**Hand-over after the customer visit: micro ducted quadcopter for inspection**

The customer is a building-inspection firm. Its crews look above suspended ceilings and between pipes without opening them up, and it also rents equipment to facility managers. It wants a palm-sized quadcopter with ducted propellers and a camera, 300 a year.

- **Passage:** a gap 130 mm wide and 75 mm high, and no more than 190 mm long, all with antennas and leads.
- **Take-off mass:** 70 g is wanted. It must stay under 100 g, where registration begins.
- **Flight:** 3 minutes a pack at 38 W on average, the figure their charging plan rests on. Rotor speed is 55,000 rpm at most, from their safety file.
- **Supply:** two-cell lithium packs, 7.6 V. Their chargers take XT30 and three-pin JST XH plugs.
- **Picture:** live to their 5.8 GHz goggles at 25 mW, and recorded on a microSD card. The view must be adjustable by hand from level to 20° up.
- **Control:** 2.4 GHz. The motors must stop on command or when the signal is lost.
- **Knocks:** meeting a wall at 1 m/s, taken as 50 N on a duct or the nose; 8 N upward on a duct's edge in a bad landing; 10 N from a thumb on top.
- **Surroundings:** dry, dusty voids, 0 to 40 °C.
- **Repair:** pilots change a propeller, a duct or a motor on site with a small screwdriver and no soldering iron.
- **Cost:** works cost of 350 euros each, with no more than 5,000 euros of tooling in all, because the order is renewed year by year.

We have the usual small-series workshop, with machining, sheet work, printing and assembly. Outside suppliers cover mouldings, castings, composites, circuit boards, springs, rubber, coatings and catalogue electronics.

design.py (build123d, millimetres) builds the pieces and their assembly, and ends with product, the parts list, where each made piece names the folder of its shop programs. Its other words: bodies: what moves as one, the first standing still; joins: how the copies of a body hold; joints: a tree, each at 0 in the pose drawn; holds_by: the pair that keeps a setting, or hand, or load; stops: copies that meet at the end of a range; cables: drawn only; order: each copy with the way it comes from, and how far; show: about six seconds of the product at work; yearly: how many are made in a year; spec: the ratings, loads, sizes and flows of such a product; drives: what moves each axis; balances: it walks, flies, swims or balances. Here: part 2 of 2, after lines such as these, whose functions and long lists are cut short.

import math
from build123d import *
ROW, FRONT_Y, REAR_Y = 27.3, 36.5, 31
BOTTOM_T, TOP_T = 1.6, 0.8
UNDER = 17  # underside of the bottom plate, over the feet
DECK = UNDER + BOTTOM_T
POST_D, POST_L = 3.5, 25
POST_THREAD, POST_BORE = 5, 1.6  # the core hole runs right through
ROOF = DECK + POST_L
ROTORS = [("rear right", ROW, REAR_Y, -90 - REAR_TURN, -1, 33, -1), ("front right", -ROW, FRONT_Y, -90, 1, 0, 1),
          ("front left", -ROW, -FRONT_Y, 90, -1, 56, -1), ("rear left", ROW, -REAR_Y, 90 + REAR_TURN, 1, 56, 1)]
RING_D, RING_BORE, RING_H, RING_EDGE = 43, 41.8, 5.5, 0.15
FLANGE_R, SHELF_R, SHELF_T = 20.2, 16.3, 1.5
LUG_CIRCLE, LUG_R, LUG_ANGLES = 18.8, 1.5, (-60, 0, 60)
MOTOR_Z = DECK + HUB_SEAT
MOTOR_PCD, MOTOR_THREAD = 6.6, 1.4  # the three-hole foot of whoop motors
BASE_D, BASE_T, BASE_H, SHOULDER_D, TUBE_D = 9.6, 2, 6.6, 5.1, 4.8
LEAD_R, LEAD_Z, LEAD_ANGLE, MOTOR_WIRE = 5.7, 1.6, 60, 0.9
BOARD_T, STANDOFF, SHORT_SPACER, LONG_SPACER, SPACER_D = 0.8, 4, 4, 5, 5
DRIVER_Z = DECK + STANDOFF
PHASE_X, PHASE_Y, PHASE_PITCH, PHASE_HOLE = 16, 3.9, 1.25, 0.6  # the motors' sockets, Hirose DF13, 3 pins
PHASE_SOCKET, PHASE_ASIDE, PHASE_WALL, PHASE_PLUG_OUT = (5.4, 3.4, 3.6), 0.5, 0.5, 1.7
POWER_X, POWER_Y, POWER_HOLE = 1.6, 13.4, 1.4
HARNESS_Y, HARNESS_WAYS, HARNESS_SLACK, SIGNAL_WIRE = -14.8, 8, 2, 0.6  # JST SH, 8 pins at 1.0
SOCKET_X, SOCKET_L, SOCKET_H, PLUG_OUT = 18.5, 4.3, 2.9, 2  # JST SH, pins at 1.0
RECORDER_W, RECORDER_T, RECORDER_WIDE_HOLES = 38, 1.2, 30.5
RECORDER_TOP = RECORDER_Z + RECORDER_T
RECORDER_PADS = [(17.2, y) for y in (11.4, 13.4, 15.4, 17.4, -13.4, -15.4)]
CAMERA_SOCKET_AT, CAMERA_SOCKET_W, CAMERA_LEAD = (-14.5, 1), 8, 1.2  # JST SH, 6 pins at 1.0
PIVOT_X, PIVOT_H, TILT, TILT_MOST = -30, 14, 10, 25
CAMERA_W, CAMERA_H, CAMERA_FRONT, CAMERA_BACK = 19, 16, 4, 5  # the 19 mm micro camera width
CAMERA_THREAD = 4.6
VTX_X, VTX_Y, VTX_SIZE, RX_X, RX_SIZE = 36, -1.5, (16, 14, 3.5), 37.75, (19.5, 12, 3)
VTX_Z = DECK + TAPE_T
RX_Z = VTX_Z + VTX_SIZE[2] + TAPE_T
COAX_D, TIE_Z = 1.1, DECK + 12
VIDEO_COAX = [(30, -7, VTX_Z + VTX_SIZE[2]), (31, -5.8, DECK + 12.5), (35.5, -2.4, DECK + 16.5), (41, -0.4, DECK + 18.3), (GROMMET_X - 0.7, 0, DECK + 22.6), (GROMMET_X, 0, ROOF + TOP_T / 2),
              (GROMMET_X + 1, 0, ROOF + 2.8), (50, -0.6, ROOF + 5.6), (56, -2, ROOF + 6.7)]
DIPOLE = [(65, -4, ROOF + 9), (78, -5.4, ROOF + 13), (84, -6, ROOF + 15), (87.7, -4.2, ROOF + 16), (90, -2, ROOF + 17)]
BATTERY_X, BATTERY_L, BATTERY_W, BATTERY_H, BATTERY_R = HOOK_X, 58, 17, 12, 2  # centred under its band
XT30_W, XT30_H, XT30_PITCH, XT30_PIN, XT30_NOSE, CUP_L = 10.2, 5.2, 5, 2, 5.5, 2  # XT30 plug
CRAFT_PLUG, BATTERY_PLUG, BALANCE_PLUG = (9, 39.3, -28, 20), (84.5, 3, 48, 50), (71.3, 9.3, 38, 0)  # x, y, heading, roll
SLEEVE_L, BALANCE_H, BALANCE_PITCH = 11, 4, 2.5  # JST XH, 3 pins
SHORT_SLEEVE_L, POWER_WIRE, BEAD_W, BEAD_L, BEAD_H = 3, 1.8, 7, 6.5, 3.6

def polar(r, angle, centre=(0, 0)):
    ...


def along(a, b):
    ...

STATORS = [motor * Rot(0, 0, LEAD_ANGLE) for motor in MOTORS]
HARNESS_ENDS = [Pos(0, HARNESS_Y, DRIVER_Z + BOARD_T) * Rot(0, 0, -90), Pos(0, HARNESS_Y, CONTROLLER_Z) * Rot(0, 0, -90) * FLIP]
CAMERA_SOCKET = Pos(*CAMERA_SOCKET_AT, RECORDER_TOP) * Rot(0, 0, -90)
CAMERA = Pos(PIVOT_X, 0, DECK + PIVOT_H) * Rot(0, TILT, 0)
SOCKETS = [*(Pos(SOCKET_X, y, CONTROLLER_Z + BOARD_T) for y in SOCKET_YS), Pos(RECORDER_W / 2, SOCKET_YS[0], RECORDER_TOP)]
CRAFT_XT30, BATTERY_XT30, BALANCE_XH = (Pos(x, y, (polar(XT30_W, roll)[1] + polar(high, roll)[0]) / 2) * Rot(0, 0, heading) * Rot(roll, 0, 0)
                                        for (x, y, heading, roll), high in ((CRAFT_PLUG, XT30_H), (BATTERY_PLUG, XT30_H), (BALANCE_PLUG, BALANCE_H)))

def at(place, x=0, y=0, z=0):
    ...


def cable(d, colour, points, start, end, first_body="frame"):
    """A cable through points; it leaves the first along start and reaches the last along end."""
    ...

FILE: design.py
def motor_leads():
    """Three 26 AWG wires from each stator: under the ring and the plate, and up into their plug."""
    bend, leads = 3 * MOTOR_WIRE, []
    plug_z = DRIVER_Z - PHASE_SOCKET[2] - PHASE_PLUG_OUT
    low = plug_z - bend
    courses = {"front": [(-17.3, 28.6, UNDER - 2.6), (-13.4, 21.5, UNDER - 1.6), (-15.2, 12.5, UNDER - 1.9)],
               "rear": [(14.5, 26, UNDER - 2.6), (8.2, 22.4, UNDER - 1.8), (8.4, 17, UNDER - 1.4), (14, 13.2, UNDER - 1.9)]}
    for (name, x, y, *_), stator in zip(ROTORS, STATORS):
        sx, sy, course = math.copysign(1, x), math.copysign(1, y), [Vector(p) for p in courses[name.split()[0]]]
        root, out = (Vector(at(stator, r, 0, LEAD_Z)) for r in (LEAD_R, LEAD_R + 1))
        line = [Vector(root.X, abs(root.Y), root.Z), *course, Vector(sx * PHASE_X, PHASE_Y + bend, low)]
        ways = [Vector(out.X - root.X, sy * (out.Y - root.Y)), *(c - a for a, c in zip(line, line[2:]))]
        for k in (-1, 0, 1):
            pin = sx * (PHASE_X + k * PHASE_PITCH)
            points = [p + Vector(-way.Y, way.X).normalized() * k * (MOTOR_WIRE + 0.1) * sx for p, way in zip(line, ways)]
            points += [Vector(pin, PHASE_Y + 2 * bend, low), *(Vector(pin, *polar(bend, angle, (PHASE_Y + bend, plug_z))) for angle in range(270, 179, -15))]
            leads.append(cable(MOTOR_WIRE, "black", [(p.X, sy * p.Y, p.Z) for p in points], out - root, (0, 0, 1)))
    return leads


def harness():
    """Eight 30 AWG wires in a loose loop from the driver to the flight controller, which so touches nothing but its grommets."""
    (_, y, low), (_, _, high) = (at(place, PLUG_OUT, 0, SOCKET_H / 2) for place in HARNESS_ENDS)
    centre = (y - HARNESS_SLACK, (low + high) / 2)
    loop = [(y, low), *(polar((high - low) / 2, angle, centre) for angle in range(270, 89, -20)), (y, high)]
    return [cable(SIGNAL_WIRE, "black", [(k - (HARNESS_WAYS - 1) / 2, *p) for p in loop], (0, -1, 0), (0, 1, 0)) for k in range(HARNESS_WAYS)]


def camera_lead():
    """Loops to the left behind the camera and up onto the recorder; the tilt moves its end by 2.3 mm."""
    loop = [(-20.6, -3, DECK + 10.6), (-20.9, -10.3, DECK + 11.7), (-21.9, -11.9, DECK + 15.9), (-20.3, -9.4, DECK + 20), (-16.2, -4.4, DECK + 20.3)]
    return cable(CAMERA_LEAD, "black", [at(CAMERA, CAMERA_BACK, 0, -2), *loop, at(CAMERA_SOCKET, PLUG_OUT, 0, SOCKET_H / 2)], (1, 0, -math.tan(math.radians(TILT))), (0, 1, 0), "camera")


def signal_leads():
    """30 AWG wires from the controller's sockets: supply and ground first, then the signals. The transmitter's video has a return of its own."""
    def wires(socket, *colours):
        return [(colour, *at(socket, PLUG_OUT, k - (len(colours) - 1) / 2, SOCKET_H / 2)) for k, colour in enumerate(colours)]

    top, inboard = RECORDER_TOP + SOCKET_H / 2, 2.7
    return [*(cable(SIGNAL_WIRE, colour, [(x, y, z), (24.5, y, (z + top) / 2), (RECORDER_W / 2 + PLUG_OUT, y, top)], (1, 0, 0), (-1, 0, 0))
              for colour, x, y, z in wires(SOCKETS[0], "red", "black", "yellow", "green")),
            *(cable(SIGNAL_WIRE, colour, [(x, y, z), (24.2, y, DECK + 10), (24.4, y, DECK + 6.5), (VTX_X - VTX_SIZE[0] / 2, y, VTX_Z + VTX_SIZE[2] / 2)], (1, 0, 0), (1, 0, 0))
              for colour, x, y, z in wires(SOCKETS[1], "red", "black", "yellow", "black", "green")),
            *(cable(SIGNAL_WIRE, colour, [(x, y, z), (26.5, y - inboard, z), (31.5, y - 2 * inboard, RX_Z + RX_SIZE[2])], (1, 0, 0), (0.3, 0, -1))
              for colour, x, y, z in wires(SOCKETS[2], "red", "black", "yellow"))]


def power_leads():
    pad_z, tail = DRIVER_Z + BOARD_T + POWER_WIRE / 2, BATTERY_X + BATTERY_L / 2
    craft, battery, balance = ((*polar(1, plug[2]), 0) for plug in (CRAFT_PLUG, BATTERY_PLUG, BALANCE_PLUG))
    cups = [at(CRAFT_XT30, -CUP_L, side * XT30_PITCH / 2) for side in (1, -1)]
    ends = [at(BATTERY_XT30, -CUP_L, side * XT30_PITCH / 2) for side in (1, -1)]
    mouths = [at(BATTERY_XT30, -SLEEVE_L - 1, side * XT30_PITCH / 2) for side in (1, -1)]
    inside = [at(BATTERY_XT30, 3 - SLEEVE_L, side * XT30_PITCH / 2) for side in (1, -1)]
    return [
        cable(POWER_WIRE, "black", [(-POWER_X, POWER_Y, pad_z), (-POWER_X, 18, pad_z), (-POWER_X, 22, pad_z), (-2.2, 30, 21.4), (-2.6, 38.4, 14.6), (0.2, 43.2, 8), cups[0]], (0, 1, 0), craft),
        cable(POWER_WIRE, "red", [(POWER_X, POWER_Y, pad_z), (POWER_X, 18, pad_z), (POWER_X, 22, pad_z), (0.2, 29.5, 21.4), (-0.8, 35.8, 13.8), (0.8, 39, 6.4), cups[1]], (0, 1, 0), craft),
        cable(1.9, "black", [(tail, -1.6, 7), (33, -3.6, 6), (42, -10.3, 3.8), (52, -12, 3), (64.5, -11.2, 4.2), mouths[0], inside[0], ends[0]], (1, 0, 0), battery),
        cable(1.9, "red", [(tail, -3.8, 7), (32, -5.7, 6), (41, -12.4, 3.8), (53, -14.2, 3), (65.5, -13.2, 2.4), mouths[1], inside[1], ends[1]], (1, 0, 0), battery),
        *(cable(1, colour, [(tail, 1.2 * k + 2.5, 7), (48, 1.2 * k + 1.5, 5.5), (60, 1.3 * k + 3, 3.5), at(BALANCE_XH, 0, k * BALANCE_PITCH)], (1, 0, 0), balance)
          for k, colour in ((-1, "black"), (0, "red"), (1, "black")))]


# ---------------------------------------------------------------- Product

def copies(piece, count, first=1):
    return [f"{piece}-{k}" for k in range(first, first + count)]


def of_rotor(piece, n, count):
    return copies(piece, count, (n - 1) * count + 1)


def screw(name, d, pitch, length, grams):
    return {"bought": name, "finish": "blackened steel", "material": "bolt steel 23MnB4", "grams": grams, "threads": [{"male": True, "d": d, "pitch": pitch, "from": [0, 0, 0], "to": [0, 0, -length]}]}


def tapped(d, pitch, start, end):
    return {"male": False, "d": d, "pitch": pitch, "from": list(start), "to": list(end)}


def put(names, way=None, travel=30, **more):
    return {"put": [names] if isinstance(names, str) else names, **({"from": list(way), "travel": travel} if way else {}), **more}


UP, DOWN, AFT, LEFT = (0, 0, 1), (0, 0, -1), (1, 0, 0), (0, -1, 0)
NUMBERS = (1, 2, 3, 4)
PROPELLERS = ["Propeller CW-1", "Propeller CCW-1", "Propeller CW-2", "Propeller CCW-2"]
RECORDER_PARTS = ["Recorder board-1", "Recorder video socket-1", "Recorder camera socket-1", *copies("Recorder side socket", 3), *copies("Recorder pad", len(RECORDER_PADS)), "Card holder-1"]
CONTROLLER_SOCKETS = ["Signal socket-1", "Transmitter socket-1", "Receiver socket-1"]
SIGNAL_PLUGS = ["Signal plug-1", "Transmitter plug-1", "Receiver plug-1", "Signal plug-2"]
MOTOR = "brushless outrunner motor 1103, 10000 rpm/V, 7.6 V 6 A, sensorless, on ball bearings"
MOTOR_PARTS = ("Motor base", "Stator core", "Stator winding", "Motor shaft", "Rotor bell", "Rotor flux ring")
RECORDER = "HD recorder board 5 V 2 W, with sockets and microSD holder"
CAMERA_HEAD = "camera head 19 mm, 130 degree lens, 3.3 V 0.3 W"
VIDEO_ANTENNA = "sleeve dipole antenna 5.8 GHz on a coaxial lead"
RECEIVER = "radio receiver 2.4 GHz, 5 V 0.15 W, sleeved, with its antenna"
POWER_LEAD = "XT30U-M plug 15 A with heat-shrink sleeves"
BATTERY_LEAD = "XT30U-F plug 15 A with heat-shrink sleeves"
SMALL_SCREW = screw("pan head screw M1.4x3, thread lock", MOTOR_THREAD, 0.3, 3, 0.05)
NYLON_STANDOFF = {"bought": "nylon hexagon standoff M2x4", "material": "PA6", "finish": "black plastic", "grams": 0.05, "threads": [tapped(2, 0.4, (0, 0, 0), (0, 0, STANDOFF))]}
NYLON_NUT = {**NYLON_STANDOFF, "bought": "nylon hexagon standoff M2x4, locked with lacquer"}


def nylon_screw(head, length, grams):
    return {**screw(f"nylon {head} screw M2x{length}", 2, 0.4, length, grams), "material": "PA6", "finish": "black plastic"}


def drive_steps(n):
    return [{"group": f"guard {n}", "steps": [put(f"Guard-{n}"), put([f"{part}-{n}" for part in MOTOR_PARTS], UP, 16), put(of_rotor("Motor screw", n, 3), DOWN, 6)]},
            put(f"@guard {n}", UP, 16), put(of_rotor("Guard screw", n, 3), DOWN, 12)]


product = {
    "name": "Micro ducted quadcopter drone for inspection",
    "yearly": 300,
    "pieces": {
        "Bottom plate": {"folder": "bottom_plate", "material": "FR4", "finish": "#202225 plastic"},
        "Top plate": {"folder": "top_plate", "material": "FR4", "finish": "#c42a10 plastic"},
        "Post": {"folder": "post", "material": "aluminium 6061-T6", "finish": "#c4c6c9 anodised aluminium", "threads": [tapped(2, 0.4, (0, 0, z), (0, 0, abs(z - POST_THREAD))) for z in (0, POST_L)]},
        "Guard": {"folder": "guard", "material": "aluminium 7075-T6", "finish": "#a8201c anodised aluminium",
                  "threads": [tapped(MOTOR_THREAD, 0.3, (*polar(LUG_CIRCLE, a), 0), (*polar(LUG_CIRCLE, a), SHELF_T)) for a in LUG_ANGLES]},
        "Camera cradle": {"folder": "camera_cradle", "material": "PA12", "finish": "black plastic"},
        "Battery saddle": {"folder": "battery_saddle", "material": "PA12", "finish": "black plastic"},
        "Motor driver board": {"folder": "motor_driver_board", "material": "FR4", "finish": "black plastic"},
        "Flight controller board": {"folder": "flight_controller_board", "material": "FR4", "finish": "black plastic"},
        "Battery pad": {"folder": "battery_pad", "material": "rubber", "finish": "black rubber"},
        "Foam tape": {"folder": "foam_tape", "material": "foam", "finish": "dark grey rubber"},
        "Motor base": {"bought": MOTOR, "material": "aluminium 6061-T6", "finish": "black anodised aluminium", "grams": 0.55,
                       "threads": [tapped(MOTOR_THREAD, 0.3, (*polar(MOTOR_PCD / 2, a), 0), (*polar(MOTOR_PCD / 2, a), BASE_T)) for a in (0, 120, 240)]},
        "Stator core": {"bought": MOTOR, "material": "electrical steel M270-35A", "finish": "steel", "grams": 0.75},
        "Stator winding": {"bought": MOTOR, "material": "copper", "finish": "copper", "grams": 0.45},
        "Motor shaft": {"bought": MOTOR, "material": "stainless steel 420", "finish": "stainless steel", "grams": 0.2},
        "Rotor bell": {"bought": MOTOR, "material": "aluminium 7075-T6", "finish": "#b8261c anodised aluminium", "grams": 0.3},
        "Rotor flux ring": {"bought": MOTOR, "finish": "blackened steel", "grams": 0.95},
        **{f"Propeller {hand}": {"bought": f"four-blade propeller 40 mm for a 1.5 shaft, {hand}", "material": "PC", "finish": "black plastic", "grams": 0.35} for hand in ("CW", "CCW")},
        "Guard screw": SMALL_SCREW,
        "Motor screw": SMALL_SCREW,
        "Frame screw": screw("truss head screw M2x5, thread lock", 2, 0.4, 5, 0.2),
        "Cradle screw": screw("countersunk screw M2x6 with nylon patch", 2, 0.4, 6, 0.15),
        "Camera screw": screw("truss head screw M2x6 with nylon patch", 2, 0.4, 6, 0.22),
        "Stack screw": nylon_screw("truss head", 25, 0.1),
        "Saddle screw": nylon_screw("countersunk", 6, 0.025),
        "Stack standoff": NYLON_STANDOFF,
        "Stack nut": NYLON_NUT,
        "Saddle nut": NYLON_NUT,
        "Short spacer": {"bought": "nylon spacer 5 x 2.2 x 4", "material": "PA6", "finish": "black plastic", "grams": 0.07},
        "Long spacer": {"bought": "nylon spacer 5 x 2.2 x 5", "material": "PA6", "finish": "black plastic", "grams": 0.09},
        "Damper sleeve": {"bought": "nylon spacer 3 x 2.1 x 4", "material": "PA6", "finish": "black plastic", "grams": 0.016},
        "Damper grommet": {"bought": "silicone damping grommet M3 for a 4 mm hole", "material": "silicone", "finish": "dark grey rubber", "grams": 0.07},
        "Cradle insert": {"bought": "INSERT M2x3"},
        "Capacitor": {"bought": "polymer capacitor 470 uF 16 V, 6.3 x 11", "finish": "black plastic", "grams": 0.6},
        "Lead relief": {"bought": "bead of polyurethane staking adhesive", "finish": "black rubber", "grams": 0.12},
        "Motor socket": {"bought": "Hirose DF13 socket DF13-3P-1.25DSA, 2.5 A", "finish": "#e8e0c8 plastic", "grams": 0.06},
        "Motor plug": {"bought": "Hirose DF13 plug DF13-3S-1.25C, 2.5 A with 26 AWG", "finish": "#e8e0c8 plastic", "grams": 0.04},
        "Harness socket": {"bought": "JST SH socket SM08B-SRSS-TB, 1 A", "finish": "white plastic", "grams": 0.12},
        "Harness plug": {"bought": "JST SH plug SHR-08V-S, 1 A", "finish": "white plastic", "grams": 0.06},
        "Camera plug": {"bought": "JST SH plug SHR-06V-S, 1 A", "finish": "white plastic", "grams": 0.05},
        "Buzzer": {"bought": "magnetic buzzer 4 x 4 x 2, 3 V 90 mA, 17 ohms", "finish": "black plastic", "grams": 0.1},
        "Signal socket": {"bought": "JST SH socket SM04B-SRSS-TB, 1 A", "finish": "white plastic", "grams": 0.07},
        "Signal plug": {"bought": "JST SH plug SHR-04V-S, 1 A", "finish": "white plastic", "grams": 0.04},
        "Transmitter socket": {"bought": "JST SH socket SM05B-SRSS-TB, 1 A", "finish": "white plastic", "grams": 0.08},
        "Transmitter plug": {"bought": "JST SH plug SHR-05V-S, 1 A", "finish": "white plastic", "grams": 0.045},
        "Receiver socket": {"bought": "JST SH socket SM03B-SRSS-TB, 1 A", "finish": "white plastic", "grams": 0.06},
        "Receiver plug": {"bought": "JST SH plug SHR-03V-S, 1 A", "finish": "white plastic", "grams": 0.035},
        "Recorder board": {"bought": RECORDER, "material": "FR4", "finish": "#1c2226 plastic", "grams": 4.6},
        "Recorder video socket": {"bought": RECORDER, "finish": "white plastic", "grams": 0.07},
        "Recorder camera socket": {"bought": RECORDER, "finish": "white plastic", "grams": 0.09},
        "Recorder side socket": {"bought": RECORDER, "finish": "white plastic", "grams": 0.09},
        "Recorder pad": {"bought": RECORDER, "finish": "#e8dcb0 plastic", "grams": 0.005},
        "Card holder": {"bought": RECORDER, "finish": "stainless steel", "grams": 0.3},
        "Memory card": {"bought": "microSD card", "finish": "#d8402c plastic", "grams": 0.25},
        "Card keeper": {"bought": "self-adhesive cloth tape", "finish": "#34393e plastic", "grams": 0.03},
        "Camera": {"bought": CAMERA_HEAD, "material": "ABS", "finish": "black plastic", "grams": 3.2,
                   "threads": [tapped(2, 0.4, (0, side * CAMERA_W / 2, 0), (0, side * (CAMERA_W / 2 - CAMERA_THREAD), 0)) for side in (-1, 1)]},
        "Lens glass": {"bought": CAMERA_HEAD, "material": "glass", "finish": "clear", "grams": 0.3},
        "Video transmitter": {"bought": "video transmitter 5.8 GHz 25 mW, 5 V 1 W, sleeved", "finish": "#8d8f94 plastic", "grams": 1.1},
        "Video antenna": {"bought": VIDEO_ANTENNA, "finish": "#26292c plastic", "grams": 0.7},
        "Video antenna tip": {"bought": VIDEO_ANTENNA, "finish": "white plastic", "grams": 0.01},
        "Receiver": {"bought": RECEIVER, "finish": "#34363a plastic", "grams": 1.0},
        "Receiver antenna": {"bought": RECEIVER, "finish": "black plastic", "grams": 0.15},
        "Receiver antenna tip": {"bought": RECEIVER, "finish": "white plastic", "grams": 0.03},
        "Antenna grommet": {"bought": "rubber membrane grommet 2.5 x 5.5 x 8", "material": "rubber", "finish": "black rubber", "grams": 0.15},
        "Warning label": {"bought": "self-adhesive polyester label 30 x 14, printed with the blade warning", "finish": "#e6c619 plastic", "grams": 0.06},
        "Cable tie": {"bought": "nylon cable tie 1.6 wide", "material": "PA6", "finish": "black plastic", "grams": 0.03},
        "Battery": {"bought": "lithium polymer battery 2S 7.6 V 0.35 Ah 2.66 Wh 70C", "finish": "#8d8f94 plastic", "grams": 17},
        "Battery band": {"bought": "silicone rubber band 1.5 thick, 84 round before it is stretched", "material": "silicone", "finish": "black rubber", "grams": 0.2},
        "Power plug": {"bought": POWER_LEAD, "finish": "#e6c619 plastic", "grams": 0.9},
        "Plug sleeve": {"bought": POWER_LEAD, "finish": "#34363a plastic", "grams": 0.01},
        "Battery plug": {"bought": BATTERY_LEAD, "finish": "#e6c619 plastic", "grams": 0.9},
        "Black sleeve": {"bought": BATTERY_LEAD, "finish": "#34363a plastic", "grams": 0.03},
        "Red sleeve": {"bought": BATTERY_LEAD, "finish": "#c8485a plastic", "grams": 0.03},
        "Balance plug": {"bought": "JST XH plug XHP-3, 3 A", "finish": "white plastic", "grams": 0.2},
    },
    "bodies": {
        "frame": ["Bottom plate-1"],
        **{f"{ROTORS[n - 1][0]} rotor": [f"Motor shaft-{n}", f"Rotor bell-{n}", f"Rotor flux ring-{n}", PROPELLERS[n - 1]] for n in NUMBERS},
        "camera": ["Camera-1", "Lens glass-1", *copies("Camera screw", 2)],
    },
    "joins": [
        *([PROPELLERS[n - 1], f"Motor shaft-{n}", "press"] for n in NUMBERS),
        *([insert, "Camera cradle-1", "press"] for insert in copies("Cradle insert", 2)),  # melted in with a hot iron
        *([grommet, "Flight controller board-1", "snap"] for grommet in copies("Damper grommet", 4)),
        *([part, "Motor driver board-1", "solder"] for part in ("Capacitor-1", "Harness socket-1", *copies("Motor socket", 4))),
        ["Lead relief-1", "Motor driver board-1", "glue"], ["Capacitor-1", "Lead relief-1", "glue"],
        *([part, "Flight controller board-1", "solder"] for part in ("Harness socket-2", "Buzzer-1", *CONTROLLER_SOCKETS)),
        *([plug, socket, "press"] for plug, socket in zip(SIGNAL_PLUGS, (*CONTROLLER_SOCKETS, "Recorder video socket-1"))),
        *([f"{kind} plug-{n}", f"{kind} socket-{n}", "press"] for kind, count in (("Motor", 4), ("Harness", 2)) for n in NUMBERS[:count]),
        ["Camera plug-1", "Recorder camera socket-1", "press"],
        *([part, RECORDER_PARTS[0], "solder"] for part in RECORDER_PARTS[1:]), ["Card keeper-1", "Card holder-1", "glue"], ["Lens glass-1", "Camera-1", "glue"],
        # The tapes and pads are cut from self-adhesive sheet, whose coat is not drawn
        ["Foam tape-1", "Bottom plate-1", "glue"], ["Video transmitter-1", "Foam tape-1", "glue"], ["Foam tape-2", "Video transmitter-1", "glue"], ["Receiver-1", "Foam tape-2", "glue"],
        ["Antenna grommet-1", "Top plate-1", "snap"], ["Warning label-1", "Top plate-1", "glue"], ["Cable tie-1", "Post-3", "tie"],
        *([f"Battery pad-{n}", f"Battery saddle-{n}", "glue"] for n in (1, 2)),
        ["Battery band-1", "Bottom plate-1", "tie"], ["Battery band-1", "Battery-1", "tie"],  # stretched from hook to hook, with no knot
    ],
    "joints": [
        *({"name": f"{name} rotor", "type": "hinge", "on": "frame", "moves": f"{name} rotor", "at": [x, y, MOTOR_Z + BASE_H / 2], "axis": [0, 0, sense]} for name, x, y, _, sense, *_ in ROTORS),
        {"name": "camera tilt", "type": "hinge", "on": "frame", "moves": "camera", "at": [PIVOT_X, 0, DECK + PIVOT_H], "axis": [0, 1, 0],
         "range": [-TILT, TILT_MOST - TILT], "holds_by": ["Camera screw-1", "Camera cradle-1"]},
    ],
    "stops": [{"joint": "camera tilt", "at": -TILT, "between": ["Camera-1", "Camera cradle-1"]},
              {"joint": "camera tilt", "at": TILT_MOST - TILT, "between": ["Camera-1", "Top plate-1"]}],
    # Direct drive: 0.95 mN m an ampere above 0.35 A of idling; 2.5 A lasting, and 3.5 A at 55000 rpm on a full battery.
    # These are the motor's own limits; the driver is set to cap it at 50000 rpm, where it draws 3.0 A.
    "drives": [{"joint": f"{ROTORS[n - 1][0]} rotor", "by": [f"Stator core-{n}", f"Rotor flux ring-{n}"], "rated": 0.002, "peak": 0.003, "speed": 55000 * 6, "brake": False} for n in NUMBERS],
    "balances": True,
    # VBAT, 7.6 V, under 15 A with the rotors capped at 50000 rpm: battery, XT30 pair, 20 AWG pair, the driver board's two 8 A fuses. It stays on that board.
    #   The battery has no protection chip, which would cut the motors in flight: the flight controller reads its voltage and warns by buzzer and on the video.
    #   Each motor: a 6 A bridge of the driver board, a keyed plug and three 26 AWG wires, 2 A a wire lasting and 2.5 A for seconds at the cap.
    #   No brake and no encoder: the bridge reads back-EMF, and shuts off within 0.1 s if a blocked rotor gives none.
    # 5 V, 1 A: step-down converter on the driver board, harness, flight controller.
    #   Recorder 0.4 A, four wires (it feeds the camera by its own lead); video transmitter 0.2 A, five wires.
    # 4.6 V, 0.3 A: from 5 V or from USB, each through its own diode, so that USB feeds only the flight controller, its buzzer and the receiver (0.03 A; three wires, one of them a half-duplex serial line).
    # 3.3 V, 0.6 A: a regulator on each board, for the processors, the inertial sensor and the text overlay.
    # Stop: the handset's arming switch or a lost signal stops the four DShot lines; parting the XT30 pair cuts the motors' supply.
    "cables": [*motor_leads(), *harness(), *signal_leads(), *power_leads(), camera_lead(),
               cable(COAX_D, "black", [*VIDEO_COAX, DIPOLE[0], along(DIPOLE[0], DIPOLE[2]).offset(math.dist(*DIPOLE[:2])).origin], UP, along(DIPOLE[0], DIPOLE[2]).z_dir)],
    "order": [
        put("Bottom plate-1"),
        *(step for n in NUMBERS for step in drive_steps(n)),
        put(copies("Stack screw", 4), DOWN), put(copies("Stack standoff", 4), UP),
        {"group": "driver", "steps": [put("Motor driver board-1"), put("Harness socket-1", UP, 8), put(copies("Motor socket", 4), DOWN, 8), put("Capacitor-1", UP, 8)]},
        put("@driver", UP), put(["Power plug-1", *copies("Plug sleeve", 2)], DOWN), put("Lead relief-1", in_place="poured"),
        put(copies("Motor plug", 4), DOWN, 8), put(copies("Long spacer", 4), UP),
        {"group": "controller", "steps": [put("Flight controller board-1"), put("Harness socket-2", DOWN, 8), put("Buzzer-1", UP, 8), put(CONTROLLER_SOCKETS, UP, 8),
                                          put(copies("Damper grommet", 4), UP, 8), put(copies("Damper sleeve", 4), UP, 8)]},
        put("@controller", UP), put(copies("Harness plug", 2), LEFT, 4), put(copies("Short spacer", 4), UP),
        put(RECORDER_PARTS, UP), put(copies("Stack nut", 4), UP), put("Memory card-1", LEFT, 16), put("Card keeper-1", UP, 8),
        put("Battery saddle-2", DOWN), put(copies("Saddle screw", 2), DOWN, 20), put(copies("Saddle nut", 2), UP),
        put("Foam tape-1", UP), put("Video transmitter-1", UP), put("Foam tape-2", UP), put(["Receiver-1", "Receiver antenna-1", "Receiver antenna tip-1"], UP),
        put(SIGNAL_PLUGS, AFT, 4),
        {"group": "camera", "steps": [put("Camera cradle-1"), put(copies("Cradle insert", 2), DOWN, 6), put(["Camera-1", "Lens glass-1"], UP, 20),
                                      put("Camera screw-1", LEFT, 8), put("Camera screw-2", (0, 1, 0), 8)]},
        put("@camera", UP), put("Battery saddle-1", DOWN), put(copies("Cradle screw", 2), DOWN, 20), put("Camera plug-1", LEFT, 4),
        put(copies("Post", 3), UP), put(copies("Frame screw", 3), DOWN, 12), put("Cable tie-1", in_place="tied"),
        {"group": "top", "steps": [put("Top plate-1"), put("Antenna grommet-1", UP, 8), put("Warning label-1", UP, 8)]},
        # The video antenna's lead goes through the grommet and onto the transmitter before the top plate is screwed down
        put("@top", UP), put(copies("Frame screw", 3, 4), UP, 8), put(["Video antenna-1", "Video antenna tip-1"], AFT),
        *(put(name, path=[[0, 0, 4], [0, math.copysign(RING_D, y), 0]]) for name, (_, _, y, *_) in zip(PROPELLERS, ROTORS)),
        put(copies("Battery pad", 2), DOWN), put("Battery-1", DOWN), put(["Battery plug-1", "Black sleeve-1", "Red sleeve-1"], AFT), put("Balance plug-1", DOWN),
        put("Battery band-1", in_place="wound"),  # pulled over the battery and hooked
    ],
    "show": [
        {"move": {"camera tilt": -TILT}, "seconds": 0.6},
        {"move": {"camera tilt": TILT_MOST - TILT}, "seconds": 0.9},
        {"move": {f"{name} rotor": 360 for name, *_ in ROTORS}, "seconds": 1.5},
        {"move": {f"{name} rotor": 2520 for name, *_ in ROTORS}, "seconds": 3, "steady": True},
    ],
    "spec": {"grams": 70, "volts": 7.6, "watts": 38, "run_hours": 0.05, "rpm": 55000,
             # Full thrust; a wall met at 1 m/s with a ring or the nose; a ring's edge in a landing; a thumb on the top plate.
             "loads": [{"on": "Guard-2", "newtons": 0.7, "way": [0, 0, 1], "at": [-ROW, FRONT_Y, MOTOR_Z]},
                       {"on": "Guard-2", "newtons": 50, "way": [0, -1, 0], "at": [-ROW, FRONT_Y + RING_D / 2, DECK + RING_H / 2]},
                       {"on": "Bottom plate-1", "newtons": 50, "way": [1, 0, 0], "at": [-52, 0, DECK - BOTTOM_T / 2]},
                       {"on": "Guard-1", "newtons": 8, "way": [0, 0, 1], "at": [ROW, REAR_Y + RING_D / 2, DECK]},
                       {"on": "Guard-2", "newtons": 8, "way": [0, 0, 1], "at": [-ROW, FRONT_Y + RING_D / 2, DECK]},
                       {"on": "Top plate-1", "newtons": 10, "at": [0, 0, ROOF + TOP_T]}]},
}
